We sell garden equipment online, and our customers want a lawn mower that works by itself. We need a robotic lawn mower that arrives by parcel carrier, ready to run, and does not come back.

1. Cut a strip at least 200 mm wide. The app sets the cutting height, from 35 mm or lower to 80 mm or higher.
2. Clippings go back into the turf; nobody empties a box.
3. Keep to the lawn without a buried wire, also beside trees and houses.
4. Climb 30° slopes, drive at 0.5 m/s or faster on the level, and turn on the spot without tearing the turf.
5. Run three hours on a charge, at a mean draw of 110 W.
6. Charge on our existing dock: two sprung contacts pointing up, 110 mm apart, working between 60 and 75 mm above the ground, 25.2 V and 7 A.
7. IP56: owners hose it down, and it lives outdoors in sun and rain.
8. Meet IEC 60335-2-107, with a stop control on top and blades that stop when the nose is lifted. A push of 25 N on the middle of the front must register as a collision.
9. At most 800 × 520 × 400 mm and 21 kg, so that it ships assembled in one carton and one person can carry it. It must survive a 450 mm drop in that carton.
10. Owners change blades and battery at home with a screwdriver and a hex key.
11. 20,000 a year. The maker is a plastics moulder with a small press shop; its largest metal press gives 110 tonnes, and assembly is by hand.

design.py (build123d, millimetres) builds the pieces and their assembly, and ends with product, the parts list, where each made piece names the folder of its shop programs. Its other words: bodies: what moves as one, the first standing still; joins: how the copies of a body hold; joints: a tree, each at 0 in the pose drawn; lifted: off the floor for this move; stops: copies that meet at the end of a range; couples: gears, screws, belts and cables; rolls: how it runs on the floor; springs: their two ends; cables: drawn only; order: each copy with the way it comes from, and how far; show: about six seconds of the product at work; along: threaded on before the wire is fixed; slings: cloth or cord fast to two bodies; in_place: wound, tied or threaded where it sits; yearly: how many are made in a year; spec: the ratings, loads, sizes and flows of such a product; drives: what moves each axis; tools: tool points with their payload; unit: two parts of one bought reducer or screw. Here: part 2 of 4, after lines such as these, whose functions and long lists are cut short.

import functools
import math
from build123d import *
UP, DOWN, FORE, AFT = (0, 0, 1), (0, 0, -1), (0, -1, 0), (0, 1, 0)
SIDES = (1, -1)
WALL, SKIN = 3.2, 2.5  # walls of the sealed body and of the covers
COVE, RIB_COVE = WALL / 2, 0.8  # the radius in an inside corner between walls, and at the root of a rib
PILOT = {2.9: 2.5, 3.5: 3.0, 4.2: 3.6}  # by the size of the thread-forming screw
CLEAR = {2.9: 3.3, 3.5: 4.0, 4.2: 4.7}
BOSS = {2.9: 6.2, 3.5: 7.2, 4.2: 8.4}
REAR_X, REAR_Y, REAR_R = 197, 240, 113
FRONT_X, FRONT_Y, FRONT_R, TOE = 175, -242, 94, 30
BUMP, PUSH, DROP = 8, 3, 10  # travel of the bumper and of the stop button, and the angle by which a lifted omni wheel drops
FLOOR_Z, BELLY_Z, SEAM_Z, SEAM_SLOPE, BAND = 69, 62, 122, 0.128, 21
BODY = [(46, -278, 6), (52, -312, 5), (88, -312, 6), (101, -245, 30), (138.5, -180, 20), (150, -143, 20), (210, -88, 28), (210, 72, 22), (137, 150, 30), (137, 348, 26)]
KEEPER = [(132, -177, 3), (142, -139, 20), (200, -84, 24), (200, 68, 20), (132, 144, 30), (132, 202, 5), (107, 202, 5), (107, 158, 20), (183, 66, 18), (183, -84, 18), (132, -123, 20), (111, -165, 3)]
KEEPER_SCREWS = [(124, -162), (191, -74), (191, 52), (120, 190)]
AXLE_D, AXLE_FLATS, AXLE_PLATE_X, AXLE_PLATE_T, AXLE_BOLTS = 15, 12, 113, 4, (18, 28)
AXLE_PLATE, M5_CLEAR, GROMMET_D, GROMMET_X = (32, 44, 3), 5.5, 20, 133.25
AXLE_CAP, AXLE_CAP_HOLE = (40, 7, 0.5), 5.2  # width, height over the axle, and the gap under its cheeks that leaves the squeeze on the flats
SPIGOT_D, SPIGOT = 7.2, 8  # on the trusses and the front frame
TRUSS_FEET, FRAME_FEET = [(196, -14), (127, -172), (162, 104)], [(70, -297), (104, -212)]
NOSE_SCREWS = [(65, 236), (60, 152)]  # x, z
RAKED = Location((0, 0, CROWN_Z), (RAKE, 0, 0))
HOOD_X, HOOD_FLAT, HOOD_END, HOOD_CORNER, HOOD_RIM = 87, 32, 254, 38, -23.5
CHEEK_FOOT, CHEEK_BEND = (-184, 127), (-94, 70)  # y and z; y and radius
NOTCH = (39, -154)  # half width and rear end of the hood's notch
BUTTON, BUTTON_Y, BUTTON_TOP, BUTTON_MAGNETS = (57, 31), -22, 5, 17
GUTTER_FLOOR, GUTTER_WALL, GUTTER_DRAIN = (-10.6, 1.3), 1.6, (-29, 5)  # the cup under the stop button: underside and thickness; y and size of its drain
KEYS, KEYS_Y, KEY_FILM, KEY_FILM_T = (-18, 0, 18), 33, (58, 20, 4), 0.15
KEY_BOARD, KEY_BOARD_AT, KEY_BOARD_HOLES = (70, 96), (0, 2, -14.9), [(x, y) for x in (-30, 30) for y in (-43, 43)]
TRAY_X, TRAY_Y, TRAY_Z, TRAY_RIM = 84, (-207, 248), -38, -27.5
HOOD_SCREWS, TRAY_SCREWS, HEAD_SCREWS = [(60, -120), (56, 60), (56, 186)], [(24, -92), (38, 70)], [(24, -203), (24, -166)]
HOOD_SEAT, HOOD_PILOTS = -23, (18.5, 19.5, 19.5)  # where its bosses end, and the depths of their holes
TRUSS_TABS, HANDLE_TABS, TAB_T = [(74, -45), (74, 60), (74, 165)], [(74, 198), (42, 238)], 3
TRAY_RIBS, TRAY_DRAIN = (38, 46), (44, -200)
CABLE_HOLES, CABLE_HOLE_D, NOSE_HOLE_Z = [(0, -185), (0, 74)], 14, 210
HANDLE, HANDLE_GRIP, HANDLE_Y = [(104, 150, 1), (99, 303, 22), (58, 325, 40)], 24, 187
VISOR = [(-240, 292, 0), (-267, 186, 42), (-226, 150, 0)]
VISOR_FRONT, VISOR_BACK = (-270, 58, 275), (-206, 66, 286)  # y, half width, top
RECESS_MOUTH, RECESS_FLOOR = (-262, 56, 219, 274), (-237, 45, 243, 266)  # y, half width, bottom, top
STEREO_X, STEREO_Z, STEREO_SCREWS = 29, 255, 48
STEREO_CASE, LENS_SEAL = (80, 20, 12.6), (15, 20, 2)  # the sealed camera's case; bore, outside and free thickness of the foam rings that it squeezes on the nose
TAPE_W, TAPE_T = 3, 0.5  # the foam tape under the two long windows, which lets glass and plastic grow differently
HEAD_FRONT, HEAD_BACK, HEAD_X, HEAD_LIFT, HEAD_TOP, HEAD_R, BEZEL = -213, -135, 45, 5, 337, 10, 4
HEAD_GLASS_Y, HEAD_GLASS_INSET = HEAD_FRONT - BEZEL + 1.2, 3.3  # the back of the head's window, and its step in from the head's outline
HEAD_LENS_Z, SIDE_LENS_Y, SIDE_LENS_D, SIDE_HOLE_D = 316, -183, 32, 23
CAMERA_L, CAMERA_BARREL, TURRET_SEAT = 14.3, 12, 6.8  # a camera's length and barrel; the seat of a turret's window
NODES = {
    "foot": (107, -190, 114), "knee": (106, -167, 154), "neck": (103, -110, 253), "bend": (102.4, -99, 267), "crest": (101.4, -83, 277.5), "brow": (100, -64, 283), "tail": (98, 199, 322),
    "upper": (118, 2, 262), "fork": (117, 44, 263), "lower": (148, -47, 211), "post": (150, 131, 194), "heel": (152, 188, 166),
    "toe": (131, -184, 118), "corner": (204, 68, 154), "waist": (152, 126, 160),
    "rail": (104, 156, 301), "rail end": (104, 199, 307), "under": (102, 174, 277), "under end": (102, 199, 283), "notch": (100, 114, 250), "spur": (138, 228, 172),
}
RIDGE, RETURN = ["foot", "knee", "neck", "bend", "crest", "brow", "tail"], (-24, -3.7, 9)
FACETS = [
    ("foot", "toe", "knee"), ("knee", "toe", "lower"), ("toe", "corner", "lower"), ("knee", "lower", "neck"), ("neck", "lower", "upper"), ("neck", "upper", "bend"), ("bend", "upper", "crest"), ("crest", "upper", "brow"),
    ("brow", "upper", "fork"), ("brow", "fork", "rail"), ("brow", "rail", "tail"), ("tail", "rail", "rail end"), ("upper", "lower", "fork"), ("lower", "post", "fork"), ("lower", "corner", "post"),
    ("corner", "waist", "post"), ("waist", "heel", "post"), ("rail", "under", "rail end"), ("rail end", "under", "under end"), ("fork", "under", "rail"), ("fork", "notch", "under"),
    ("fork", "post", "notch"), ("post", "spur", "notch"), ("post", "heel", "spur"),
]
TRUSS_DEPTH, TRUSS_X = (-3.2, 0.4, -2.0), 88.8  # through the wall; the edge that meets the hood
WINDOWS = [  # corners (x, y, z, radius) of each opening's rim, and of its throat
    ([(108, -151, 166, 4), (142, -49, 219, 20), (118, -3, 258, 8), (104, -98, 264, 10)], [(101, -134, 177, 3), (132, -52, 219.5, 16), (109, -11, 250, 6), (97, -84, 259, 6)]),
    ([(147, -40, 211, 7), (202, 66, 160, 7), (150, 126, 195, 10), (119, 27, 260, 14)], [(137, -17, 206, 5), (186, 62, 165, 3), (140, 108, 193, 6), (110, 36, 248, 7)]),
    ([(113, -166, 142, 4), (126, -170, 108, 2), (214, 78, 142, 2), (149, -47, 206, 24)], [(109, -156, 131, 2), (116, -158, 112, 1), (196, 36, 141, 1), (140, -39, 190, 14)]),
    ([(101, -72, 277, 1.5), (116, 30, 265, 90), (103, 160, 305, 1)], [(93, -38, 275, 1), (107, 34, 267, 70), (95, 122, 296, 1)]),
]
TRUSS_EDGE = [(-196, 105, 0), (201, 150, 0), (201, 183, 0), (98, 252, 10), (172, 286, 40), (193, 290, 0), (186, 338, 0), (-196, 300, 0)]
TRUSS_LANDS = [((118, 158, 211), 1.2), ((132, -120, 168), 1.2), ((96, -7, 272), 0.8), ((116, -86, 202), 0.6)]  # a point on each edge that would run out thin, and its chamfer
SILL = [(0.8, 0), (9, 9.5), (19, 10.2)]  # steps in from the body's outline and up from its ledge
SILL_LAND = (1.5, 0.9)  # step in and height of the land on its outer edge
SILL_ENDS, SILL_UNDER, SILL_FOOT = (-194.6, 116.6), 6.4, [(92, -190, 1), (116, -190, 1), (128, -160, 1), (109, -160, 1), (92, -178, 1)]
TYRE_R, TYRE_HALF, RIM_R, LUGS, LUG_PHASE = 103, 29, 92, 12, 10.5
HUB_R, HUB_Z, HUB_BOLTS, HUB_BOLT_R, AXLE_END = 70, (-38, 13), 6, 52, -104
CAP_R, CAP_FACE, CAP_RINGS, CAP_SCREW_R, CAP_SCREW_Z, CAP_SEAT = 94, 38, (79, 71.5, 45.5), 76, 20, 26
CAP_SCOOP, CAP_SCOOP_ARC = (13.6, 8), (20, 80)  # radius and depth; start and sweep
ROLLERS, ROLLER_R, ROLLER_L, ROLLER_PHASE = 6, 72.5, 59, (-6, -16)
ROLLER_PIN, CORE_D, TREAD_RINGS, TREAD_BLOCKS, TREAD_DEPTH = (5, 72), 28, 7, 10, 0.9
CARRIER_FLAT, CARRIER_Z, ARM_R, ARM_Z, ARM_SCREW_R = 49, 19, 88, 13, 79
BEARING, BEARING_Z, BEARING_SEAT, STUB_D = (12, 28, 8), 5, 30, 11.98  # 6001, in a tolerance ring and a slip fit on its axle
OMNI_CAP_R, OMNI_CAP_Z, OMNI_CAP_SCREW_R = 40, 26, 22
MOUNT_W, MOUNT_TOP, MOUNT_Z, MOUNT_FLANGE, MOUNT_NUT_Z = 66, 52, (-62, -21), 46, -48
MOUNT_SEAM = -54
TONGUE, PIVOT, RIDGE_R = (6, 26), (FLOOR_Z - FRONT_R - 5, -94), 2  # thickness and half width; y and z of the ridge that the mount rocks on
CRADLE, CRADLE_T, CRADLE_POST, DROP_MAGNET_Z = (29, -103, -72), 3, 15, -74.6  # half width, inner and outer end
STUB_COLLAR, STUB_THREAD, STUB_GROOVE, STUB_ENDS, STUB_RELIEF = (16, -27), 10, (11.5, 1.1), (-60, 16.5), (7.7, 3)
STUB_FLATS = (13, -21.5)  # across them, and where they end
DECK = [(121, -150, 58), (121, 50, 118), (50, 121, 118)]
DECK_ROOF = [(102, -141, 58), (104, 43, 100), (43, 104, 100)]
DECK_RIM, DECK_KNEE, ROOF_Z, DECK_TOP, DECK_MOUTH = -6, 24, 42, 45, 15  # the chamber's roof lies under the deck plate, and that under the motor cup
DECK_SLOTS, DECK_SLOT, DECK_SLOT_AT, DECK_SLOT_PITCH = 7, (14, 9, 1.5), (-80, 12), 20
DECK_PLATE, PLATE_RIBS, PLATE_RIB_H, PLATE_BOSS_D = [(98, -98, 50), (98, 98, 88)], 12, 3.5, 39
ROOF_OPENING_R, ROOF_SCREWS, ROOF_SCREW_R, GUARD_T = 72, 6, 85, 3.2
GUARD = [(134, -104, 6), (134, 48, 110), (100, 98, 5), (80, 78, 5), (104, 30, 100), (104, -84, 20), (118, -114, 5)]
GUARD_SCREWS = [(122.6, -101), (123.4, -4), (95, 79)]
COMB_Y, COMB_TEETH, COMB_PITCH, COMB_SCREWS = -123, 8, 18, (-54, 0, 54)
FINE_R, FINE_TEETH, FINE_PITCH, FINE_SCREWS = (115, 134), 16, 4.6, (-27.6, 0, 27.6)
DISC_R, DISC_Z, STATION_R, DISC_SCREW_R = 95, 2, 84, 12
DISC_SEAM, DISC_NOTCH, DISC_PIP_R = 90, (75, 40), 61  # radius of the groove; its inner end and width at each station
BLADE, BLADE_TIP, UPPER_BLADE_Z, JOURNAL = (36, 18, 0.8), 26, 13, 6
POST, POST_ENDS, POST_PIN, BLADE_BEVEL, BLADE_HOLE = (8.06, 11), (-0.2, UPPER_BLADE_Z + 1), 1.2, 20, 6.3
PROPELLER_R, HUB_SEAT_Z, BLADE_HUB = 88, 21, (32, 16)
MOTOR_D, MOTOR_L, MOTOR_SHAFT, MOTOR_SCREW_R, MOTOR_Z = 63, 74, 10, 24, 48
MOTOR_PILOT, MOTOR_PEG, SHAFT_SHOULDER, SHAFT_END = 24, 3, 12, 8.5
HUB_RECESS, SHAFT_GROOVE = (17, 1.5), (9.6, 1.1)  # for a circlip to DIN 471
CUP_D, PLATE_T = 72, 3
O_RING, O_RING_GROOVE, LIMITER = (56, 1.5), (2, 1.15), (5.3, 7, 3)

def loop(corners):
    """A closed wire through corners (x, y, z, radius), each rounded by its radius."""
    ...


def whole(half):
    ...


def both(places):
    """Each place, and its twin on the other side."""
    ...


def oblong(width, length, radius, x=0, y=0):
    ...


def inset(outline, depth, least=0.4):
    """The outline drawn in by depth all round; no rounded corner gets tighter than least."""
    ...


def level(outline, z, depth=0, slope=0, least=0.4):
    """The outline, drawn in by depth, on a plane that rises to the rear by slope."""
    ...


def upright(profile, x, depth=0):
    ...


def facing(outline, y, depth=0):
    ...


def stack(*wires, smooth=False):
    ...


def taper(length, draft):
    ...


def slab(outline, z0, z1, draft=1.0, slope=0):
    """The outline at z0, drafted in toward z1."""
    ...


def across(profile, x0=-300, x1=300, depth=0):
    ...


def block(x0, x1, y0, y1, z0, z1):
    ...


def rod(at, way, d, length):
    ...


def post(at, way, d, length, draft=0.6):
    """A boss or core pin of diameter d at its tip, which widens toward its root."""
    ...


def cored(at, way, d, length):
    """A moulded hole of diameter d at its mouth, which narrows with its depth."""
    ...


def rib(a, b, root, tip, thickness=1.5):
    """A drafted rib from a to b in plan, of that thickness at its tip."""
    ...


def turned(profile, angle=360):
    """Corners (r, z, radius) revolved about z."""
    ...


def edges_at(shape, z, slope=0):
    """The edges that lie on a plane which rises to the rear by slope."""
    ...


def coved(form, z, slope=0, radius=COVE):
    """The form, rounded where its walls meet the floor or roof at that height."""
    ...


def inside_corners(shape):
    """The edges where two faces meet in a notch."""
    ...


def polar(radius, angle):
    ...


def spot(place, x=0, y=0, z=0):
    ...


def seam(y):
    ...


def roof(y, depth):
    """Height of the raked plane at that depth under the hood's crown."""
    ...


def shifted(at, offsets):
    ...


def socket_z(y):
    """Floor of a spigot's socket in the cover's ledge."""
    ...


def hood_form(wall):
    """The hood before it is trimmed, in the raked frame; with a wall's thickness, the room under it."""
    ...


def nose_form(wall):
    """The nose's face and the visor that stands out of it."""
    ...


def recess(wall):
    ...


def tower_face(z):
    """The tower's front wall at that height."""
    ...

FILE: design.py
def make_nose():
    back = RECESS_FLOOR[0] + SKIN
    with BuildPart() as room:
        add(nose_form(SKIN))
        add(recess(SKIN), mode=Mode.SUBTRACT)
        fillet(room.edges(Select.NEW), SKIN / 2)
        add([post((x, tower_face(z - 4), z), FORE, BOSS[4.2], 50) for x, z in both(NOSE_SCREWS)], mode=Mode.SUBTRACT)
        add([post((x, back + 14, STEREO_Z), FORE, BOSS[2.9], 24) for x in (STEREO_SCREWS, -STEREO_SCREWS)], mode=Mode.SUBTRACT)
    with BuildPart() as nose:
        add(nose_form(0))
        add(room.part, mode=Mode.SUBTRACT)
        add(hood_form(SKIN + 0.3).moved(RAKED), mode=Mode.INTERSECT)
        outline = oblong(2 * (HOOD_X - SKIN + 0.2), 200, 0, 0, CHEEK_FOOT[1] + 100)
        add(stack(facing(outline, -200), facing(outline, -280, 1.2)), mode=Mode.INTERSECT)
        add(recess(0), mode=Mode.SUBTRACT)
        fillet(nose.faces().sort_by_distance((0, RECESS_FLOOR[0], STEREO_Z))[0].edges(), RIB_COVE)
        fillet([inside_corners(nose).sort_by_distance((x, *VISOR[1][:2]))[0] for x in (VISOR_FRONT[1], -VISOR_FRONT[1])], RIB_COVE)
        holes = [rod((x, back - 4, STEREO_Z), AFT, LENS_SEAL[0], 6) for x in (STEREO_X, -STEREO_X)]
        holes += [cored((x, back + 15, STEREO_Z), FORE, PILOT[2.9], 14) for x in (STEREO_SCREWS, -STEREO_SCREWS)]
        holes += [cored((x, tower_face(z) + 1, z), FORE, PILOT[4.2], 36 if z > 200 else 22) for x, z in both(NOSE_SCREWS)]
        add(holes, mode=Mode.SUBTRACT)
    return nose.part


def head_section(y, wall=0, lean=0):
    """The camera head narrows to the rear; its floor follows the hood."""
    back = y - HEAD_FRONT
    low, high = roof(y, HEAD_LIFT), HEAD_TOP - taper(back, 0.8)
    return facing(oblong(2 * (HEAD_X - taper(back, 0.8)), high - low, HEAD_R, 0, (low + high) / 2), y, wall)


def make_head_shell():
    with BuildPart() as shell:
        add(stack(head_section(HEAD_FRONT), head_section(HEAD_BACK)))
        fillet(shell.faces().sort_by(Axis.Y)[-1].edges(), 6)
        add(stack(head_section(HEAD_FRONT - 1, SKIN), head_section(HEAD_BACK - SKIN, SKIN)), mode=Mode.SUBTRACT)
        fillet(inside_corners(shell), 6 - SKIN)
        holes = [rod((side * (HEAD_X - 5), SIDE_LENS_Y, HEAD_LENS_Z), (side, 0, 0), SIDE_HOLE_D, 8) for side in SIDES]
        holes += [rod(spot(RAKED, x, y, HEAD_LIFT + 1) - Vector(0, 0, 3), UP, CLEAR[3.5] + 0.5, 6) for x, y in both(HEAD_SCREWS)]
        holes += [rod(spot(RAKED, *CABLE_HOLES[0], HEAD_LIFT + 1) - Vector(0, 0, 4), UP, CABLE_HOLE_D, 8)]
        add(holes, mode=Mode.SUBTRACT)
    return shell.part


def head_face(y, depth):
    return head_section(HEAD_FRONT, depth).moved(Pos(0, y - HEAD_FRONT, 0))


def make_head_bezel():
    front = HEAD_FRONT - BEZEL
    with BuildPart() as bezel:
        add(stack(head_face(HEAD_FRONT, 0), head_face(front + 1.2, 0.04), head_face(front, 1.3)))
        add(stack(head_face(front - 1, 3), head_face(HEAD_GLASS_Y + TAPE_T, 3.1)), mode=Mode.SUBTRACT)
        add(rod((0, front, HEAD_LENS_Z), AFT, CAMERA_BARREL + 0.2, 6), mode=Mode.SUBTRACT)
    return bezel.part


def make_head_window():
    with BuildPart() as glass:
        extrude(Face(head_face(HEAD_GLASS_Y, HEAD_GLASS_INSET)), 1, dir=FORE)
    return glass.part


def make_lens_ring():
    """The turret of a side camera, whose sleeve aims the lens just behind the window; z points outward from the head's wall."""
    r, bore, seat, plug = SIDE_LENS_D / 2, CAMERA_BARREL / 2 + 0.05, TURRET_SEAT, SIDE_HOLE_D / 2 - 0.1
    with BuildPart() as ring:
        add(turned([(r, 0, 0), (r - 0.6, 8, 1), (r - 2.4, 8, 0), (r - 2.4, seat, 0), (bore, seat, 0), (bore + 0.06, 2.8, 0), (bore + 0.4, 2.4, 0), (bore + 1.6, 2.4, 0), (bore + 1.7, 5, 0), (r - 2.6, 5, 0), (r - 2.2, 0, 0)]))
        add(turned([(plug - 1.2, -3.6, 0), (plug - 0.05, -3.6, 0), (plug + 0.05, 5.5, 0), (plug - 1.4, 5.5, 0)]))  # closes the hole in the head
    return ring.part


def make_head_foot():
    """Fills the hood's notch and carries the head on a low neck."""
    plate = whole([(NOTCH[0] - 0.3, -214, 1), (NOTCH[0] - 0.3, NOTCH[1] - 0.3, 8)])
    neck = oblong(64, 51, 8, 0, CABLE_HOLES[0][1])
    with BuildPart() as foot:
        add(slab(plate, 0, -SKIN))
        add(slab(neck, -1, HEAD_LIFT, 3))
        add(slab(inset(neck, SKIN), -SKIN - 1, HEAD_LIFT - SKIN, 3), mode=Mode.SUBTRACT)
        add([post((x, y, -6), UP, 8, 10, 1) for x, y in both(HEAD_SCREWS)])
        add([cored((x, y, -7), UP, CLEAR[3.5] + 0.3, 14) for x, y in both(HEAD_SCREWS)] + [rod((*CABLE_HOLES[0], 0), UP, CABLE_HOLE_D, 8)], mode=Mode.SUBTRACT)
    return foot.part


def make_stop_button():
    cap = oblong(*BUTTON, 6)
    with BuildPart() as button:
        add(slab(cap, -SKIN - 0.5, BUTTON_TOP, 1.5))
        fillet(button.faces().sort_by(Axis.Z)[-1].edges(), 3)
        add(slab(inset(cap, -2), -SKIN - 1.8, -SKIN))
        add(coved(slab(inset(cap, 2), -6, BUTTON_TOP - 2.2, 3), BUTTON_TOP - 2.2, radius=SKIN / 2), mode=Mode.SUBTRACT)
        add(post((0, 0, -26), UP, 5.5, 30, 0.7))
        add([post((x, 0, -6), UP, 9, 10, 1) for x in (BUTTON_MAGNETS, -BUTTON_MAGNETS)])
        add([rod((x, 0, -7), UP, 6.05, 4) for x in (BUTTON_MAGNETS, -BUTTON_MAGNETS)], mode=Mode.SUBTRACT)
        add([post((x, 0, BUTTON_TOP - 2.2), DOWN, 4.4, 7) for x in (BUTTON_MAGNETS, -BUTTON_MAGNETS)] + [cored((0, 0, -27), UP, 3.2, 29)], mode=Mode.SUBTRACT)
    return button.part


def make_button_gutter():
    """Catches the rain that passes the stop button, and lets it out ahead of the key board, whose sensors read through its floor"""
    (under, t), (drain, d), (width, length) = GUTTER_FLOOR, GUTTER_DRAIN, BUTTON
    x, y = width / 2 + 2.6, length / 2 + 2.6
    inside = whole([(7, drain - 5, 4), (x, -y - 1, 6), (x, y, 6)])
    with BuildPart() as gutter:
        add(coved(slab(inset(inside, -GUTTER_WALL), -SKIN - 0.05, under), under, radius=RIB_COVE + t))
        add(slab(inside, -SKIN + 1, under + t), mode=Mode.SUBTRACT)
        add(post((0, 0, -SKIN - 1), DOWN, BUTTON_SPRING[0] + 4.4, -under - SKIN - 1.5, 1))
        fillet(inside_corners(gutter), RIB_COVE)
        add([post((0, 0, 0), DOWN, BUTTON_SPRING[0] + 1.4, 12, 1), rod((0, drain, under - 1), UP, d, 4)], mode=Mode.SUBTRACT)
    return gutter.part


def make_key_film():
    with BuildPart() as film:
        with BuildSketch():
            RectangleRounded(*KEY_FILM)
        extrude(amount=KEY_FILM_T)
    return film.part


def make_spine_tray():
    """Closes the hood from below, and ties the tower, the trusses and the handle together"""
    outline, floor = whole([(TRAY_X - 2, TRAY_Y[0], 8), (TRAY_X, TRAY_Y[1], 32)]), TRAY_Z + SKIN
    tabs, board = both(TRUSS_TABS + HANDLE_TABS), shifted(KEY_BOARD_AT, KEY_BOARD_HOLES)
    beams = [rib((side * x, -66), (side * x, 229), floor - 1, -15, 2) for x in TRAY_RIBS for side in SIDES]  # carry the handle's load to the tower, and end just ahead of its shelf
    with BuildPart() as room:
        add(slab(inset(outline, SKIN), TRAY_RIM + 1, floor, 8))
        # cross ribs, with a gap in the middle for the rain
        add([rib((side * 4, y), (side * (TRAY_X - SKIN), y), floor - 1, TRAY_RIM - 1) for y in (-140, -66, 110) for side in SIDES], mode=Mode.SUBTRACT)
        add(beams, mode=Mode.SUBTRACT)
        fillet(edges_at(room, floor), SKIN / 2)
    with BuildPart() as tray:
        add(slab(outline, TRAY_RIM - 0.2, TRAY_Z, 8))
        add(room.part, mode=Mode.SUBTRACT)
        add(beams)
        add([slab(oblong(10.4, 2.4, 0, x, y), TRAY_RIM - 0.4, floor - 1, -0.6) for x, y in both([(HANDLE_TABS[1][0], 227.4)])])
        add([rib((x, 228), (x, TRAY_Y[1] - 2), floor - 1, TRAY_RIM - 0.4, 3) for x, y in both(HANDLE_TABS[1:])])
        add([post((x, y, TRAY_RIM), DOWN, BOSS[3.5], 9) for x, y in tabs])
        add([post((x, y, HOOD_SEAT), DOWN, 12.4, 13.5) for x, y in both(HOOD_SCREWS)])
        add([post((x, y, -6), DOWN, 12, 30.5) for x, y in both(HEAD_SCREWS)])
        add([post((x, y, -20), DOWN, BOSS[4.2], 17) for x, y in both(TRAY_SCREWS)])
        add([post((x, y, KEY_BOARD_AT[2]), DOWN, BOSS[2.9], 23) for x, y in board])
        add(post((0, BUTTON_Y, -16), DOWN, 11, 21))
        holes = [cored((x, y, TRAY_RIM + 0.5), DOWN, PILOT[3.5], 9.8) for x, y in tabs]
        holes += [post((x, y, HOOD_SEAT - SKIN), DOWN, 7.6, 14.5) for x, y in both(HOOD_SCREWS)]
        holes += [post((x, y, -6 - SKIN), DOWN, 7.6, 32) for x, y in both(HEAD_SCREWS)]
        holes += [cored((x, y, TRAY_Z - 1), UP, PILOT[4.2], 16.5) for x, y in both(TRAY_SCREWS)]
        holes += [cored((x, y, KEY_BOARD_AT[2] + 0.5), DOWN, PILOT[2.9], 16) for x, y in board]
        holes += [rod((0, BUTTON_Y, -26 - PUSH), UP, 6.2, 15), post((0, BUTTON_Y, -26 - PUSH - SKIN), DOWN, 6.2, 8)]
        holes += [rod((x, y, TRAY_Z - 1), UP, CABLE_HOLE_D + 8, 5) for x, y in CABLE_HOLES]
        # rain from the button's gutter drains at the low end
        holes += [hole for x, y in both([TRAY_DRAIN]) for hole in (rod((x, y, TRAY_Z - 1), UP, 4, 5), slab(oblong(6, 14, 0, x, y - 4), TRAY_Z - 1, TRAY_Z + 1.2))]
        add(holes, mode=Mode.SUBTRACT)
        add([rod((x, y, TRAY_Z), UP, CLEAR[3.5], 40) for x, y in both(HOOD_SCREWS + HEAD_SCREWS)], mode=Mode.SUBTRACT)
    return tray.part


def make_handle():
    outline = whole(HANDLE)
    opening = whole([(TRUSS_X, 140, 1), (TRUSS_X - 6, HANDLE[1][1] - 14, 16), (52, HANDLE[2][1] - HANDLE_GRIP, 30)])
    top, bottom, end = HOOD_RIM - 0.5, -57, HOOD_END + 4
    with BuildPart() as inner_wall:
        add([slab(inset(opening, -3.5), top + 1, bottom - 2, 0.8), slab(inset(outline, -20), top - 3, top + 2)])
        fillet(inside_corners(inner_wall), COVE)
    with BuildPart() as room:
        add(stack(*(level(outline, z, depth, least=2 * COVE) for z, depth in ((bottom - 1, 3), (-42, 3.5), (-30, 8), (top - 3, 11)))))
        fillet(edges_at(room, top - 3), COVE)
        add(inner_wall.part, mode=Mode.SUBTRACT)
    with BuildPart() as opened:
        add(slab(opening, top + 1, bottom - 2, -0.8))
        # the shelf that lies on the tray's rim, under the hood's tail, and is turned down at its end
        add(across([(130, TRAY_RIM, 0), (end - 3.4, TRAY_RIM, COVE), (end - 3, bottom + 7, 0), (end - 0.4, bottom + 7, 0), (end, TRAY_RIM + TAB_T, 0), (130, TRAY_RIM + TAB_T, 0)]), mode=Mode.SUBTRACT)
        fillet(opened.edges(Select.NEW).filter_by_position(Axis.Z, bottom + 8, TRAY_RIM + 1).filter_by_position(Axis.Y, HANDLE_Y, end), SKIN / 2)
    with BuildPart() as handle:
        add(stack(level(outline, bottom), level(outline, -41, 0.5), level(outline, -27.5, 6), level(outline, top, 11)))
        add([room.part, opened.part], mode=Mode.SUBTRACT)
        split(bisect_by=Plane(origin=(0, HANDLE_Y, top), z_dir=(0, 1, -0.012)))
        add(slab(whole([(64, 150, 1), (64, 231, 10)]), TRAY_RIM - 1, TRAY_RIM + TAB_T + 1), mode=Mode.SUBTRACT)
        add([rod((x, y, TRAY_RIM - 1), UP, CLEAR[3.5], 5) for x, y in both(HANDLE_TABS)], mode=Mode.SUBTRACT)
    return handle.part


def lattice(shift, reach):
    """The truss's facets, moved by shift and swept inward by reach."""
    at = {name: Vector(corner) + shift for name, corner in NODES.items()}
    sheet = [[at[name] for name in facet] for facet in FACETS]
    sheet += [[at[a], at[b], at[b] + Vector(RETURN), at[a] + Vector(RETURN)] for a, b in zip(RIDGE, RIDGE[1:])]
    edges = [(a, b) for facet in sheet for a, b in zip(facet, [*facet[1:], facet[0]])]
    rim = [[a, b, b + reach, a + reach] for a, b in edges if (b, a) not in edges]
    return Solid(Shell([Face(Wire.make_polygon(facet)) for facet in sheet + [[p + reach for p in facet] for facet in sheet] + rim])).fix()


def funnel(rim, throat, wall=0):
    """A window of the truss: a bevel from its rim down to its throat; with a wall's thickness, the back of that bevel."""
    def ring(corners, sunk, grow):
        return [(x - sunk, y, z, r) for (x, *_), (y, z, r) in zip(corners, inset([corner[1:] for corner in corners], -grow))]

    side_view = lambda corners: [corner[1:] for corner in corners]
    mouth, neck = ring(rim, wall - 1.5, 0.75 * wall + 0.8), ring(throat, wall, 0.75 * wall)
    lip = [loop(ring(throat, wall + 0.4, -0.8))] if wall else []
    return stack(upright(side_view(mouth), 240, -3), loop(mouth), loop(neck), *lip, upright(side_view(throat), 60, 2.4 if wall else 1.5))


def under_ledge(inner, outer):
    """All that lies less than so high over the cover's ledge, toward the middle and toward the side."""
    side_view = lambda rise: [(-250, 60, 0), (250, 60, 0), (250, seam(250) + BAND + rise, 0), (-250, seam(-250) + BAND + rise, 0)]
    return stack(upright(side_view(inner), 50), upright(side_view(outer), 250))


def sill_step(depth, rise):
    return level(whole(BODY[3:]), SEAM_Z + BAND + rise, depth, SEAM_SLOPE)


def under_sill(over):
    (out, _), (knee, _), (edge, top) = SILL
    form = stack(sill_step(out + 3, -1), sill_step(knee + 1, SILL_UNDER - 0.3), sill_step(edge, SILL_UNDER), sill_step(edge + 0.2, top + over))
    return coved(form, SEAM_Z + BAND + SILL_UNDER - 0.3, SEAM_SLOPE)


def sill_span():
    front, rear = SILL_ENDS
    side_view = oblong(rear - front, 200, 0, (front + rear) / 2, SEAM_Z)
    return stack(upright(side_view, 60), upright(side_view, 240, 2.6))


def sill():
    """The truss's lowest bar, which follows the body's wing."""
    ledge, (edge, top), (land, rise) = SEAM_Z + BAND, SILL[-1], SILL_LAND
    with BuildPart() as bar:
        add(stack(sill_step(land, 0), sill_step(land + 0.05, rise), sill_step(*SILL[1]), sill_step(edge + 1, top + 0.1)))
        add(under_sill(1), mode=Mode.SUBTRACT)
        add(sill_span(), mode=Mode.INTERSECT)
        add(slab(SILL_FOOT, ledge + SILL_UNDER - 0.9, ledge + top + 0.3, 1, SEAM_SLOPE) & stack(sill_step(edge - 1, 0), sill_step(edge - 1, 20)))
    return bar.part


@functools.cache
def truss():
    gap = oblong(44, 60, 0, 59, 160)  # no sill behind the lowest window's corner
    tabs = [(x, oblong(5, TAB_T, 0, y + side * 4.6, TRAY_RIM + TAB_T / 2)) for x, y in TRUSS_TABS for side in SIDES]
    prongs = [stack(upright(prong, x - 5, 0.08), upright(prong, 110, -0.34)).moved(RAKED) for x, prong in tabs]
    with BuildPart() as footing:
        add(under_ledge(7.4, 9.6))
        add(sill_span(), mode=Mode.INTERSECT)
        add(stack(upright(gap, 150), upright(gap, 220, 1.5)), mode=Mode.SUBTRACT)
    with BuildPart() as hollow:
        add(lattice(Vector(TRUSS_DEPTH), Vector(-40, 0, 0)))
        add([*(funnel(rim, throat, 2.6) for rim, throat in WINDOWS), *prongs, footing.part], mode=Mode.SUBTRACT)
    with BuildPart() as frame:
        add(lattice(Vector(), Vector(-30, 0, 0)))
        add([funnel(rim, throat) for rim, throat in WINDOWS], mode=Mode.SUBTRACT)
        add(stack(upright(TRUSS_EDGE, TRUSS_X), upright(TRUSS_EDGE, 240, 1.8)), mode=Mode.INTERSECT)
        add([under_ledge(1.6, -0.6), under_sill(0.1)], mode=Mode.SUBTRACT)
        add(sill())
        add(hollow.part, mode=Mode.SUBTRACT)
        for point, length in TRUSS_LANDS:
            chamfer(frame.edges().sort_by_distance(point)[0], length)
        add([post((x, y, socket_z(y)), UP, SPIGOT_D, SPIGOT + 7.6) for x, y in TRUSS_FEET])
        add([prong & block(0, TRUSS_X, -100, 200, 250, 350) for prong in prongs])
        add([cored((x, y, socket_z(y) - 1), UP, PILOT[3.5], SPIGOT + 8) for x, y in TRUSS_FEET], mode=Mode.SUBTRACT)
    return frame.part


def make_truss_left():
    with BuildPart() as left:
        add(truss())
    return left.part


def make_truss_right():
    with BuildPart() as right:
        add(truss())
        mirror(about=Plane.YZ, mode=Mode.REPLACE)
    return right.part


def spun(shape, count, start=0):
    """Copies of a shape, evenly round z."""
    return [shape.rotate(Axis.Z, start + 360 * k / count) for k in range(count)]


def circle_of(radius, count, start=0):
    return [polar(radius, start + 360 * k / count) for k in range(count)]


def rim_keys(start, end):
    return spun(slab(oblong(5, 3.6, 0.8, RIM_R, 0), start, end, 0.7), LUGS)


def make_tyre():
    def lug(side):
        """Flared at its foot, and as wide as its half of the tread."""
        foot = [(TYRE_R - 3, -7, side * 1, 0), (TYRE_R - 3, 7, side * 1, 0), (TYRE_R - 3, 7, side * (TYRE_HALF - 0.3), 0), (TYRE_R - 3, -7, side * (TYRE_HALF - 0.3), 0)]
        tip = [(REAR_R, -2.6, side * 1, 0), (REAR_R, 2.6, side * 1, 0), (REAR_R - 2, 2.6, side * (TYRE_HALF - 1.5), 0), (REAR_R - 2, -2.6, side * (TYRE_HALF - 1.5), 0)]
        return stack(loop(foot), loop(tip))

    with BuildPart() as tyre:
        add(turned([(RIM_R, -TYRE_HALF + 2.5, 0), (RIM_R + 4, -TYRE_HALF + 2.5, 0), (RIM_R + 4, -TYRE_HALF, 0), (TYRE_R - 1, -TYRE_HALF, 2), (TYRE_R + 0.5, -3, 0), (TYRE_R + 4, -2.5, 0), (TYRE_R + 4, 2.5, 0),
                    (TYRE_R + 0.5, 3, 0), (TYRE_R - 1, TYRE_HALF, 2), (CAP_R + 0.2, TYRE_HALF, 0), (CAP_R + 0.2, CAP_SEAT, 0), (RIM_R, CAP_SEAT, 0)]))
        add(spun(lug(1), LUGS) + spun(lug(-1), LUGS, 180 / LUGS))
        add(rim_keys(-TYRE_HALF + 2, 10), mode=Mode.SUBTRACT)
    return tyre.part


def make_rim():
    """A drum for the tyre, on a web that is screwed to the hub motor's face"""
    inner, web = -TYRE_HALF, HUB_Z[1]
    with BuildPart() as rim:
        add(turned([(20, web, 0), (RIM_R - 3.6, web, COVE), (RIM_R - 2.8, inner, 0), (RIM_R + 3.8, inner, 0), (RIM_R + 3.8, inner + 2.5, 0), (RIM_R + 0.6, inner + 2.5, 0), (RIM_R, CAP_SEAT, 0), (RIM_R - 2.8, CAP_SEAT, 0),
                    (RIM_R - 3.2, web + 3.5, COVE), (20, web + 3.5, 0)]))
        add(spun(rib((HUB_R + 4, 0), (RIM_R - 2, 0), web + 1, inner + 8, 1.6), 12, 15))
        fillet(inside_corners(rim).filter_by_position(Axis.Z, inner + 4, web), RIB_COVE)
        add(rim_keys(inner + 2, 9.5))
        add([post((x, y, CAP_SCREW_Z), DOWN, 9, 5) for x, y in circle_of(CAP_SCREW_R, 3)])
        add([rod((x, y, web - 1), UP, 5.5, 6) for x, y in circle_of(HUB_BOLT_R, HUB_BOLTS)] + [rod((x, y, web - 1), UP, CLEAR[3.5], 14) for x, y in circle_of(CAP_SCREW_R, 3)], mode=Mode.SUBTRACT)
    return rim.part


def cap_scoops(wall):
    """The two round-ended hollows in the cap's dish, or with a wall's thickness their backs."""
    (r, depth), (start, sweep) = CAP_SCOOP, CAP_SCOOP_ARC
    centre = Plane(origin=(sum(CAP_RINGS[1:]) / 2, 0, CAP_FACE - depth + r), x_dir=UP, z_dir=FORE)
    end = Solid.make_sphere(r + wall + 0.3).moved(centre.location)
    bend = Solid.revolve(Face(Wire.make_circle(r + wall, centre)), sweep, Axis.Z)
    return spun(bend.fuse(end, end.rotate(Axis.Z, sweep)), 2, start)


def make_wheel_cap():
    """Its edge reaches over the rim and keeps the tyre on."""
    face, trough, centre = CAP_RINGS
    middle = (trough + centre) / 2
    with BuildPart() as room:
        add(turned([(0, CAP_SEAT - 1, 0), (RIM_R - 1.6, CAP_SEAT - 1, 0), (RIM_R - 1.7, TYRE_HALF - 1, 0), (face - 0.8, CAP_FACE - SKIN, 0), (trough + 1.5, CAP_FACE - SKIN, 0), (middle, CAP_FACE - 8, 22), (centre - 1.8, CAP_FACE - SKIN, 0), (0, CAP_FACE - SKIN, 0)]))
        add(cap_scoops(SKIN), mode=Mode.SUBTRACT)
    with BuildPart() as cap:
        add(turned([(0, CAP_FACE, 0), (centre, CAP_FACE, 0.6), (middle, CAP_FACE - 5, 20), (trough, CAP_FACE, 0.6), (face, CAP_FACE, 1.5), (CAP_R - 2, TYRE_HALF + 1.5, 0), (CAP_R - 0.05, TYRE_HALF + 1.2, 0), (CAP_R, CAP_SEAT, 0), (0, CAP_SEAT, 0)]))
        add(room.part, mode=Mode.SUBTRACT)
        add([post((x, y, CAP_SCREW_Z), UP, BOSS[3.5], CAP_FACE - CAP_SCREW_Z - 1.5) for x, y in circle_of(CAP_SCREW_R, 3)])
        add(cap_scoops(0), mode=Mode.SUBTRACT)
        add([cored((x, y, CAP_SCREW_Z - 1), UP, PILOT[3.5], 16) for x, y in circle_of(CAP_SCREW_R, 3)], mode=Mode.SUBTRACT)
    return cap.part


def make_hub_stator():
    """The hub motor's hollow axle with its wound stator; the ends of its flats keep it between the axle plate and cap."""
    middle, half = AXLE_PLATE_X - REAR_X, AXLE_PLATE[0] / 2 + 0.2
    with BuildPart() as stator:
        add(turned([(4, AXLE_END, 0), (AXLE_D / 2 - 0.6, AXLE_END, 0), (AXLE_D / 2, AXLE_END + 0.6, 0), (AXLE_D / 2, -28, 0), (14, -28, 0), (14, -20, 0), (42, -20, 0), (42, -26, 0), (60, -26, 0), (60, -6, 0),
                    (42, -6, 0), (42, -15, 0), (14, -15, 0), (14, 0, 0), (AXLE_D / 2, 0, 0), (AXLE_D / 2, 9, 0), (0, 9, 0), (0, -24, 0), (4, -24, 0)]))
        add(spun(block(47, 61, -1.5, 1.5, -27, -5), 18), mode=Mode.SUBTRACT)
        add([block(-10, 10, side * AXLE_FLATS / 2, side * 10, middle - half, middle + half) for side in SIDES], mode=Mode.SUBTRACT)
    return stator.part


def make_hub_rotor():
    """The hub motor's shell, with its magnets, gearing and bearings."""
    back, face = HUB_Z
    seat = AXLE_D / 2 + 0.05
    with BuildPart() as rotor:
        add(turned([(seat, back - 4, 0), (19, back - 4, 0), (21, back, 0), (HUB_R, back, 4), (HUB_R, face, 2), (19.9, face, 0), (19.9, face + 3, 0.8), (0, face + 3, 0), (0, 10, 0), (seat, 10, 0), (seat, 0.1, 0), (19, 0.1, 0),
                    (19, 2, 0), (60.6, 2, 0), (60.6, back + 4, 0), (19, back + 4, 0), (19, -28.1, 0), (seat, -28.1, 0)]))
        add([rod((x, y, face - 10), UP, 5, 11) for x, y in circle_of(HUB_BOLT_R, HUB_BOLTS)], mode=Mode.SUBTRACT)
    return rotor.part


def make_axle_plate():
    with BuildPart() as plate:
        with BuildSketch():
            RectangleRounded(*AXLE_PLATE)
            with GridLocations(*AXLE_BOLTS, 2, 2):
                Circle(M5_CLEAR / 2, mode=Mode.SUBTRACT)
        extrude(amount=AXLE_PLATE_T)
    return plate.part


def axle_cap_section():
    """Corners (y, z) about the axle's middle."""
    (width, over, gap), top, side = AXLE_CAP, AXLE_FLATS / 2, AXLE_D / 2 + 0.05
    half = [(side, top), (side, gap - top + 0.8), (side + 0.8, gap - top), (width / 2, gap - top), (width / 2, top + over)]
    return [*half, *((-y, z) for y, z in reversed(half))]


def make_axle_cap():
    """Squeezes the axle's flats on the plate; its cheeks hold the axle fore and aft"""
    with BuildPart() as cap:
        with BuildSketch(Plane.YZ):
            Polygon(*axle_cap_section(), align=None)
        extrude(amount=AXLE_PLATE[0] / 2, both=True)
        with GridLocations(*AXLE_BOLTS, 2, 2):
            Hole(AXLE_CAP_HOLE / 2)
    return cap.part


def barrel(z, sunk=0):
    """The roller's radius there: its outline lies on the wheel's circle."""
    return math.sqrt((FRONT_R - sunk) ** 2 - z * z) - ROLLER_R

def core_profile():
    half, r = ROLLER_L / 2, CORE_D / 2
    return [(r - 1.4, -half, 0), (r, 0, 0), (r - 1.4, half, 0)]


def core_form():
    return turned([(0, -ROLLER_L / 2, 0), *core_profile(), (0, ROLLER_L / 2, 0)])


def make_roller_core():
    half, bore = ROLLER_L / 2, ROLLER_PIN[0] / 2 + 0.12
    end = core_profile()[0][0]
    with BuildPart() as core:
        add(turned([(bore + 0.3, -half, 0), *core_profile(), (bore + 0.3, half, 0), (bore, 1.4, 0), (bore, -1.4, 0)]))
        for side in SIDES:
            add(turned([(4.6, side * (half + 1), 0), (5, side * 1, 0), (end - 1.8, side * 1, 0), (end - 1.4, side * (half + 1), 0)]), mode=Mode.SUBTRACT)
    return core.part


def make_roller_tread():
    half = ROLLER_L / 2 - 0.3
    pitch = 2 * (half - 3) / TREAD_RINGS
    with BuildPart() as tread:
        with BuildSketch(Plane.XZ):
            with BuildLine():
                ThreePointArc((barrel(half - 3), 3 - half), (barrel(0), 0), (barrel(half - 3), half - 3))
                Polyline((barrel(half - 3), half - 3), (10, half - 3), (10, 3 - half), (barrel(half - 3), 3 - half))
            make_face()
        revolve(axis=Axis.Z)
        grooves = [rod((0, 0, (k + 1) * pitch + 3 - half - 1.2), UP, 60, 2.4) for k in range(TREAD_RINGS - 1)]
        add(grooves, mode=Mode.SUBTRACT)
        vee = Face(level([(barrel(0, TREAD_DEPTH + 0.1), 0, 0), (barrel(0, -TREAD_DEPTH), -3, 0), (barrel(0, -TREAD_DEPTH), 3, 0)], 0))
        wheel = Axis((-ROLLER_R, 0, 0), AFT)
        add(spun(Solid.revolve(vee.rotate(wheel, -20), 40, wheel), TREAD_BLOCKS, 180 / TREAD_BLOCKS), mode=Mode.SUBTRACT)
        with BuildSketch(Plane.XZ):
            with BuildLine():
                ThreePointArc((barrel(half - 1.5, TREAD_DEPTH), 1.5 - half), (barrel(0, TREAD_DEPTH), 0), (barrel(half - 1.5, TREAD_DEPTH), half - 1.5))
                Polyline((barrel(half - 1.5, TREAD_DEPTH), half - 1.5), (barrel(half, 2.4), half), (5, half), (5, -half), (barrel(half, 2.4), -half), (barrel(half - 1.5, TREAD_DEPTH), 1.5 - half))
            make_face()
        revolve(axis=Axis.Z)
        add(core_form(), mode=Mode.SUBTRACT)
    return tread.part


def make_rod(d, length):
    with BuildPart() as bar:
        with BuildSketch():
            Circle(d / 2)
        extrude(amount=length)
    return bar.part


def roller_place(k):
    """A roller's middle on the omni wheel, z along its pin."""
    return Rot(0, 0, 360 * k / ROLLERS - 90) * Pos(ROLLER_R, 0, 0) * Rot(90, 0, 0)


def carrier_half(pilots):
    """Half of the omni wheel's hub, with an arm between each two rollers; z = 0 is the joint."""
    hexagon = [(*polar(CARRIER_FLAT / math.cos(math.radians(30)), 60 * k), 14) for k in range(ROLLERS)]
    flank = lambda along: (along, (along / 2 - ROLLER_L / 2 - 0.5) / math.cos(math.radians(30)))
    wedge = [(*flank(65), 0), (*flank(96), 0), (96, -flank(96)[1], 0), (65, -flank(65)[1], 0)]
    neck = [(50, 5.6, 0), (59, 2.2, 0), (68, 2.2, 0), (68, -2.2, 0), (59, -2.2, 0), (50, -5.6, 0)]
    elbow = lambda wall: turned([(45, -wall, 0), (ARM_R - wall, -wall, 0), (ARM_R - wall - 0.2, ARM_Z - wall, 11 - wall), (62, ARM_Z - wall, 0), (45, CARRIER_Z - 3 - wall, 0)], 40).rotate(Axis.Z, -20)
    seat, shoulder = BEARING_SEAT, BEARING_Z - 0.15
    with BuildPart() as arm:
        add([slab(wedge, 0, 18), slab([(x, y * 0.8 if x < 55 else y, r) for x, y, r in neck], 0, 18, 0.6)])
        add(elbow(0), mode=Mode.INTERSECT)
        add(slab([(67.6, 1.7, 0.6), (67.6, -1.7, 0.6), (93, -16.3, 1), (93, 16.3, 1)], -1, 18, 1) & elbow(2.3), mode=Mode.SUBTRACT)
        add(post((ARM_SCREW_R, 0, 0), UP, BOSS[2.9] if pilots else 8.4, ARM_Z - 1.4, 0.8))
        if pilots:
            add(cored((ARM_SCREW_R, 0, -1), UP, PILOT[2.9], ARM_Z - 1), mode=Mode.SUBTRACT)
        else:
            add([rod((ARM_SCREW_R, 0, -1), UP, CLEAR[2.9], 5), post((ARM_SCREW_R, 0, 3), UP, 6, 12)], mode=Mode.SUBTRACT)
    with BuildPart() as half:
        add(stack(level(hexagon, 0), level(hexagon, CARRIER_Z - 3, 0.8), level(hexagon, CARRIER_Z, 2.6)))
        add(spun(arm.part, ROLLERS))
        add(slab(inset(hexagon, SKIN), -1, CARRIER_Z - SKIN, 3), mode=Mode.SUBTRACT)
        add(post((0, 0, 0), UP, seat + 5, CARRIER_Z - 1))
        add(spun(rib((seat / 2 + 1, 0), (CARRIER_FLAT - 1.5, 0), CARRIER_Z - 1, 1), ROLLERS, 30))
        add([post((0, 0, -1), UP, BEARING[1] - 4, 12, 1), rod((0, 0, shoulder), UP, seat, BEARING[2]), post((0, 0, shoulder + BEARING[2]), UP, seat + 1, 10, 1)], mode=Mode.SUBTRACT)
        add([rod((0, 0, -ROLLER_PIN[1] / 2 - 0.15), UP, ROLLER_PIN[0] + 0.04, ROLLER_PIN[1] + 0.3).moved(roller_place(k)) for k in range(ROLLERS)], mode=Mode.SUBTRACT)
        add([rod((x, y, CARRIER_Z - 5), UP, CLEAR[2.9] if pilots else 7, 8) for x, y in circle_of(OMNI_CAP_SCREW_R, 3)], mode=Mode.SUBTRACT)
    return half.part


def make_outer_carrier():
    with BuildPart() as carrier:
        add(carrier_half(True))
    return carrier.part


def make_inner_carrier():
    with BuildPart() as carrier:
        add(carrier_half(False))
        mirror(about=Plane.XY, mode=Mode.REPLACE)
    return carrier.part


def make_omni_cap():
    top, r = OMNI_CAP_Z, OMNI_CAP_R
    with BuildPart() as cap:
        add(turned([(0, top + 2, 0), (23.5, top + 2, 0.6), (25, top + 0.8, 0), (27, top + 0.8, 0.5), (31.5, top - 3.2, 5), (36, top, 0.5), (r - 1.6, top, 1), (r - 0.02, CARRIER_Z + 1.6, 0), (r, CARRIER_Z, 0), (r - 2.2, CARRIER_Z, 0), (r - 3.2, top - 2.4, 0.8),
                    (31.5, top - 6, 6), (25.8, top - 1.6, 0), (22, top - 0.2, 0), (0, top - 0.2, 0)]))
        add(spun(turned([(27.6, top + 2, 0), (27.8, top - 0.8, 0), (31.5, top - 3.9, 4.5), (35.4, top - 1, 0), (35.6, top + 2, 0)], 50), 3, 35), mode=Mode.SUBTRACT)
        add([post((x, y, CARRIER_Z), UP, BOSS[2.9], top - CARRIER_Z + 0.3, 1) for x, y in circle_of(OMNI_CAP_SCREW_R, 3)])
        add([cored((x, y, CARRIER_Z - 1), UP, PILOT[2.9], top - CARRIER_Z + 1.6) for x, y in circle_of(OMNI_CAP_SCREW_R, 3)], mode=Mode.SUBTRACT)
    return cap.part


def stub_flats(play):
    return [block(side * (STUB_FLATS[0] / 2 + play), side * 12, -10, 10, STUB_COLLAR[1] - 1, STUB_FLATS[1] + 10 * play) for side in SIDES]


def make_stub_axle():
    """M10 and two flats that the mount holds at one end; bearing seats and a DIN 471 groove at the wheel's."""
    (collar, seat), (groove, slot), (start, end), (neck, relief) = STUB_COLLAR, STUB_GROOVE, STUB_ENDS, STUB_RELIEF
    r, m, clip, shoulder = STUB_D / 2, STUB_THREAD / 2, BEARING_Z + BEARING[2], MOUNT_NUT_Z + 1.5
    with BuildPart() as axle:
        with BuildSketch(Plane.XZ):
            Polygon((0, start), (m - 1, start), (m, start + 1), (m, shoulder - relief), (neck / 2, shoulder - relief), (neck / 2, shoulder), (r - 0.5, shoulder), (r, shoulder + 0.5), (r, seat), (collar / 2, seat),
                    (collar / 2, -clip), (r, -clip), (r, clip), (groove / 2, clip), (groove / 2, clip + slot), (r, clip + slot), (r, end - 0.5), (r - 0.5, end), (0, end), align=None)
        revolve(axis=Axis.Z)
        add(stub_flats(0), mode=Mode.SUBTRACT)
    return axle.part


def make_wheel_mount():
    """A round-topped housing that is open to the wheel. Its tongue rocks on the cradle's ridge: it bears under the floor, and drops with its magnet when the mower is lifted."""
    (back, front), (y, z), (thick, wide) = MOUNT_Z, PIVOT, TONGUE
    floor, half, boss, groove = FLOOR_Z - FRONT_R, MOUNT_W / 2, front - 1, RIDGE_R + 0.1
    outline = [(half, floor - thick - 2, 3), (half, MOUNT_TOP, half - 1), (-half, MOUNT_TOP, half - 1), (-half, floor - thick - 2, 3)]
    with BuildPart() as tongue:
        add(across([(floor, back + 1, 0), (floor, z - (floor - y), floor - y), (floor - thick, z - (floor - y), 0), (floor - thick, back + 1, 0)], -wide, wide))
        chamfer(tongue.edges().filter_by(Axis.Z).group_by(Axis.Y)[0], RIB_COVE)
        add([rod((-half, y, z), (1, 0, 0), 2 * groove, MOUNT_W), across([(y, z - groove, 0), (y, z + groove, 0), (y - 2, z + groove + 0.6, 0), (y - 2, z - groove - 0.6, 0)])], mode=Mode.SUBTRACT)
        slot = oblong(CRADLE_POST + 1.5, 30, 8, 0, z + CRADLE_POST / 2 + 2 - 15)
        add([stack(facing(slot, floor + 1), facing(slot, floor - thick - 1)), rod((0, floor + 1, DROP_MAGNET_Z), FORE, 6.05, 4.2)], mode=Mode.SUBTRACT)
    with BuildPart() as mount:
        add(slab(inset(outline, 1.1), MOUNT_SEAM + 1, back))
        fillet([e for e in mount.faces().sort_by(Axis.Z)[0].edges()], 2)
        add(slab(outline, front, MOUNT_SEAM))
        add(rod((0, 0, front - 3), UP, 2 * MOUNT_FLANGE, 3))
        fillet(edges_at(inside_corners(mount), front - 3), COVE)
        add(slab(inset(outline, 3.2, 1.5 * COVE), front + 1, back + 3), mode=Mode.SUBTRACT)
        add([post((0, 0, boss), DOWN, STUB_COLLAR[0] + 4, 25), post((0, 0, MOUNT_NUT_Z + 3), DOWN, 31, 15.5, 1)])
        add([rib(polar(8, angle), polar(reach, angle), back + 1, front - 4) for angle, reach in ((90, MOUNT_TOP - 2.5), (0, half - 2.5), (180, half - 2.5))])
        fillet(edges_at(inside_corners(mount), back + 3), COVE)
        add(tongue.part)
        fillet(edges_at(inside_corners(mount), back).sort_by(Axis.Y)[-1], COVE)
        add([rod((0, 0, back), UP, BEARING[0] + 0.1, 50), post((0, 0, STUB_COLLAR[1] - 5), DOWN, BEARING[0] + 0.1, 18, 0.7), coved(post((0, 0, MOUNT_NUT_Z), DOWN, 25, 16, 1), MOUNT_NUT_Z)], mode=Mode.SUBTRACT)
        add(post((0, 0, STUB_COLLAR[1]), UP, STUB_COLLAR[0] + 0.1, 5.2, 1).cut(*stub_flats(0.08)), mode=Mode.SUBTRACT)
    return mount.part


def make_mount_cradle():
    """Lies under the mount's tongue on one screw; z = 0 is the chassis floor, and y points to the wheel. Its outer edge ends the wheel's drop."""
    (half, inner, outer), pivot = CRADLE, PIVOT[0] - (FLOOR_Z - FRONT_R)
    rear, front = inner - PIVOT[1], outer - PIVOT[1]
    bed = pivot - (TONGUE[0] + pivot) / math.cos(math.radians(DROP)) - taper(front, DROP)
    with BuildPart() as cradle:
        add(slab(oblong(2 * half, front - rear, 2, 0, (front + rear) / 2), 0, bed - CRADLE_T))
        add(slab(oblong(2 * TONGUE[1] + 0.7, 50, 0.5, 0, rear + SKIN + 25), 1, bed), mode=Mode.SUBTRACT)
        add(across([(-RIDGE_R, pivot + RIDGE_R, RIDGE_R - 0.1), (RIDGE_R, pivot + RIDGE_R, RIDGE_R - 0.1), (RIDGE_R + 0.1, bed - 1, 0), (-RIDGE_R - 0.1, bed - 1, 0)], 1 - half, half - 1))
        add(post((0, 0, 0), DOWN, CRADLE_POST, 1 - bed))
        fillet(edges_at(inside_corners(cradle), bed), RIB_COVE)
        add([rod((0, 0, 1), DOWN, M5_CLEAR, 5), post((0, 0, -CRADLE_T), DOWN, 10.2, 14, 1)], mode=Mode.SUBTRACT)
    return cradle.part


def fine_comb_holes():
    return [polar(DECK[0][0] + 2.4, 90 + angle) for angle in FINE_SCREWS]


def deck_slots(side):
    """The air slots in one side of the chamber."""
    first, z = DECK_SLOT_AT
    outlines = [oblong(*DECK_SLOT, first + k * DECK_SLOT_PITCH, z) for k in range(DECK_SLOTS)]
    return [stack(upright(slot, side * 106, 0.3), upright(slot, side * 132, -0.3)) for slot in outlines]


def make_deck():
    """The mulching chamber: open low at the front for the grass and at the rear for the mulch. Its roof is open to the deck plate, which the propeller's air cools."""
    skirt, top = whole(DECK), whole(DECK_ROOF)
    bosses = [(x, y, DECK_RIM) for x, y in both(GUARD_SCREWS)] + [(x, y, DECK_MOUTH) for x, y in fine_comb_holes()]
    vane = rib((ROOF_SCREW_R + 9, 0), (DECK[0][0] + 4, 0), ROOF_Z, DECK_MOUTH + 6, 1.4).cut(post((0, 0, ROOF_Z - 5), DOWN, 2 * ROOF_SCREW_R + 18, 20, 40))
    with BuildPart() as room:
        add(stack(level(skirt, DECK_RIM - 1, SKIN), level(skirt, DECK_KNEE - 1, SKIN + 0.7), level(top, ROOF_Z - PLATE_T, 1.2)))
        add([vane.rotate(Axis.Z, 90 + (k - (FINE_TEETH - 1) / 2) * FINE_PITCH) for k in range(FINE_TEETH)], mode=Mode.SUBTRACT)
    with BuildPart() as deck:
        add(stack(level(skirt, DECK_RIM), level(skirt, DECK_KNEE, 0.7), level(top, ROOF_Z)))
        add(room.part, mode=Mode.SUBTRACT)
        add(across([(-160, -10, 0), (-102, -10, 0), (-125, DECK_MOUTH + 4, 10), (-160, DECK_MOUTH + 4, 0)]), mode=Mode.SUBTRACT)
        add(across([(140, -10, 0), (140, DECK_MOUTH, 0), (89, DECK_MOUTH, 3), (85, -10, 0)]), mode=Mode.SUBTRACT)
        add([post((x, y, z + 10), DOWN, BOSS[2.9] + 0.6, 10) for x, y, z in bosses])
        holes = [cored((x, y, z - 1), UP, PILOT[2.9], 9.2) for x, y, z in bosses] + deck_slots(1) + deck_slots(-1)
        holes += [rod((x, y, ROOF_Z - 4), UP, LIMITER[1] + 0.1, 5) for x, y in circle_of(ROOF_SCREW_R, ROOF_SCREWS)] + [rod((0, 0, ROOF_Z - 4), UP, 2 * ROOF_OPENING_R, 5)]
        holes += [rod((x, COMB_Y, ROOF_Z - 4), UP, CLEAR[2.9], 5) for x in COMB_SCREWS]
        add(holes, mode=Mode.SUBTRACT)
    return deck.part


def make_deck_plate(drilled=True):
    """Carries the chamber out to its shoulders, and takes the motor's heat through a boss that passes the cup's floor"""
    top = DECK_TOP + PLATE_RIB_H
    fin = slab(oblong(ROOF_SCREW_R + 8 - CUP_D / 2 - 2, 3, 1, (ROOF_SCREW_R + 8 + CUP_D / 2 + 2) / 2), DECK_TOP - 0.5, top - 0.3, 5)
    with BuildPart() as plate:
        add(slab(whole(DECK_PLATE), ROOF_Z, DECK_TOP, 2))
        add(post((0, 0, MOTOR_Z), DOWN, PLATE_BOSS_D - 0.5, MOTOR_Z - DECK_TOP + 0.5, 4))
        add(spun(fin, PLATE_RIBS))
        add([post((x, y, top), DOWN, 10.5, PLATE_RIB_H + 0.5, 4) for x, y in circle_of(ROOF_SCREW_R, ROOF_SCREWS)])
        fillet([edge for wire in plate.faces().filter_by(Plane.XY).filter_by_position(Axis.Z, DECK_TOP - 0.1, DECK_TOP + 0.1)[0].inner_wires() for edge in wire.edges()], 0.8)
        add(post((0, 0, MOTOR_Z), DOWN, MOTOR_PILOT, MOTOR_Z - ROOF_Z, 4), mode=Mode.SUBTRACT)
        if drilled:
            add([rod((x, y, ROOF_Z), UP, M5_CLEAR, PLATE_T) for x, y in circle_of(MOTOR_SCREW_R, 4, 45)] + [rod((x, y, ROOF_Z), UP, 5, 10) for x, y in circle_of(ROOF_SCREW_R, ROOF_SCREWS)], mode=Mode.SUBTRACT)
    return plate.part


def make_guard():
    with BuildPart() as guard:
        extrude(Face(level(GUARD, 0)), GUARD_T, dir=UP)
        with BuildSketch():
            with Locations(*GUARD_SCREWS):
                Circle(CLEAR[2.9] / 2)
        extrude(amount=GUARD_T, mode=Mode.SUBTRACT)
    return guard.part


def make_rod_keeper():
    with BuildPart() as keeper:
        extrude(Face(level(KEEPER, 0)), SKIN, dir=UP)
        with Locations(*[(x, y, SKIN) for x, y in KEEPER_SCREWS]):
            Hole(CLEAR[2.9] / 2)
    return keeper.part


def make_front_comb():
    top, half = ROOF_Z - PLATE_T, COMB_TEETH * COMB_PITCH / 2
    with BuildPart() as comb:
        add(slab(oblong(2 * half - 6, 20, 5, 0, COMB_Y), top - SKIN, top))
        for k in range(COMB_TEETH):
            x = (k + 0.5) * COMB_PITCH - half
            add(stack(level(oblong(2.4, 18, 0.5, x, COMB_Y), top - 1), level(oblong(1.6, 10, 0.5, x, COMB_Y + 2), 6)))
        add([post((x, COMB_Y, top - 9), UP, BOSS[2.9], 8, 1) for x in COMB_SCREWS])
        add([cored((x, COMB_Y, top + 0.5), DOWN, PILOT[2.9], 7.9) for x in COMB_SCREWS], mode=Mode.SUBTRACT)
    return comb.part


def make_rear_comb():
    inner, outer = FINE_R
    sweep, top = FINE_TEETH * FINE_PITCH, DECK_MOUTH
    with BuildPart() as comb:
        add(turned([(inner, top, 0), (inner, top - SKIN, 0), (outer, top - SKIN, 0), (outer, top, 0)], sweep).rotate(Axis.Z, 90 - sweep / 2))
        tooth = stack(level(oblong(outer - inner - 2, 2, 0.5, (inner + outer) / 2), top - 1), level(oblong(10, 1.4, 0.5, outer - 7), DECK_RIM))
        add([tooth.rotate(Axis.Z, 90 - sweep / 2 + (k + 0.5) * FINE_PITCH) for k in range(FINE_TEETH)])
        add([rod((x, y, top - 4), UP, CLEAR[2.9], 5) for x, y in fine_comb_holes()], mode=Mode.SUBTRACT)
    return comb.part


def make_disc():
    under = [(MOTOR_SHAFT / 2 + 0.1, 7, 0), (26, 7, 4), (33, 3, 4), (40, 3, 3), (44, 4.5, 3), (50, 4.5, 20), (72, DISC_Z, 20), (DISC_R, DISC_Z, 1)]
    over = [(DISC_R + 0.1, 9, 0), (DISC_R - 2.2, 9, 0), (DISC_R - 2.6, DISC_Z + 3, 0), *((r, z + 3, radius) for r, z, radius in reversed(under[:-1]))]
    with BuildPart() as disc:
        add(turned(under + over))
        add([post((x, y, UPPER_BLADE_Z - 1), DOWN, 14, 9) for x, y in circle_of(STATION_R, 3)])
        # the dome over the shaft's end, the pips, and the groove that steps in round each station
        add(turned([(0, 5, 0), (6, 5, 1.6), (6.4, 7.5, 0), (0, 7.5, 0)]))
        add([post((x, y, 2.4), UP, 4, 2.5, 5) for x, y in circle_of(DISC_PIP_R, 3, 60) + circle_of(DISC_PIP_R, 3)])
        with BuildSketch(Plane.XY.offset(DISC_Z - 1)) as seam_line:
            Circle(DISC_SEAM)
            with PolarLocations(DISC_NOTCH[0] + 20, 3):
                RectangleRounded(40, DISC_NOTCH[1], 6, mode=Mode.SUBTRACT)
            fillet([corner for corner in seam_line.vertices() if math.hypot(corner.X, corner.Y) > DISC_SEAM - 0.1], 3)
            offset(amount=-1.2, mode=Mode.SUBTRACT)
        extrude(amount=1.6, mode=Mode.SUBTRACT)
        with Locations((0, 0, 20)):
            with PolarLocations(STATION_R, 3):
                Hole(4)
            with PolarLocations(DISC_SCREW_R, 3):
                Hole(4.5 / 2)
    return disc.part


def make_propeller():
    def section(r, chord, pitch, z):
        return level(oblong(chord, 2.6, 1.1), 0).moved(Plane(origin=(r, 0, z), x_dir=(0, *polar(1, pitch)), z_dir=(1, 0, 0)).location)

    seat, r = 10, BLADE_HUB[0] / 2 + 3
    with BuildPart() as propeller:
        blade = stack(section(r - 2, 12, 28, 16), section(38, 17, 26, 22), section(62, 20, 20, 26), section(PROPELLER_R, 16, 14, 28), smooth=True)
        add([turned([(0, seat, 0), (r, seat, 0), (r + 0.12, 16, 0), (r, HUB_SEAT_Z, 0), (0, HUB_SEAT_Z, 0)]), *spun(blade, 2)])
        add(turned([(7.5, seat - 1, 0), (r - 2.4, seat - 1, 0), (r - 2.7, HUB_SEAT_Z - 3, 0), (7.8, HUB_SEAT_Z - 3, 0)]), mode=Mode.SUBTRACT)
        add([post((x, y, seat), UP, 9.6, HUB_SEAT_Z - seat - 1, 1) for x, y in circle_of(DISC_SCREW_R, 3)])
        add([cored((0, 0, seat - 1), UP, MOTOR_SHAFT + 0.45, 14), *(cored((x, y, seat - 1), UP, 4.8, 14) for x, y in circle_of(DISC_SCREW_R, 3))], mode=Mode.SUBTRACT)
        add(post((0, 0, 5), UP, 2 * PROPELLER_R + 1.6, 30, -4), mode=Mode.INTERSECT)
    return propeller.part


def make_blade_hub():
    """Lies between the shaft's shoulder and a circlip; a set screw on the flat drives it."""
    d, height = BLADE_HUB
    with BuildPart() as hub:
        Cylinder(d / 2, height, align=(Align.CENTER, Align.CENTER, Align.MIN))
        with Locations((0, 0, height)):
            Hole(MOTOR_SHAFT / 2)
        chamfer(hub.edges().filter_by(GeomType.CIRCLE), 0.4)
        add(rod((0, 0, 0), UP, *HUB_RECESS), mode=Mode.SUBTRACT)
        with Locations((0, 0, height)), PolarLocations(DISC_SCREW_R, 3):
            Hole(2)
        add(rod((0, 0, height / 2), (-1, 0, 0), 5, d), mode=Mode.SUBTRACT)
    return hub.part


def blade_outline():
    length, width, _ = BLADE
    heel = BLADE_TIP - 0.4 - length
    return [(BLADE_TIP - 0.4, -width / 2, 0.5), (BLADE_TIP - 0.4, width / 2, 0.5), (heel + 6, width / 2, 1), (heel, 3, 1), (heel, -3, 1), (heel + 6, -width / 2, 1)]


def make_blade():
    """Ground on both long edges, so that the spindle may run either way."""
    _, width, t = BLADE
    land = t / math.tan(math.radians(BLADE_BEVEL))
    with BuildPart() as blade:
        extrude(Face(level(blade_outline(), 0)), t, dir=UP)
        with Locations((0, 0, t)):
            Hole(BLADE_HOLE / 2)
        add([across([(side * width / 2, 0, 0), (side * (width / 2 - 2 * land), 2 * t, 0), (side * width / 2, 2 * t, 0)], -20, 40) for side in SIDES], mode=Mode.SUBTRACT)
    return blade.part


def make_blade_post():
    """Carries a blade on a journal at each end; tapped M4, and knurled where it sits in the disc."""
    (start, end), (shank, flange), r = POST_ENDS, POST, JOURNAL / 2
    with BuildPart() as pin:
        with BuildSketch(Plane.XZ):
            Polygon((2, start), (r, start), (r, start + POST_PIN), (flange / 2, start + POST_PIN), (flange / 2, DISC_Z), (shank / 2, DISC_Z), (shank / 2, end - POST_PIN - 0.3), (shank / 2 - 0.3, end - POST_PIN),
                    (r, end - POST_PIN), (r, end), (2, end), align=None)
        revolve(axis=Axis.Z)
    return pin.part
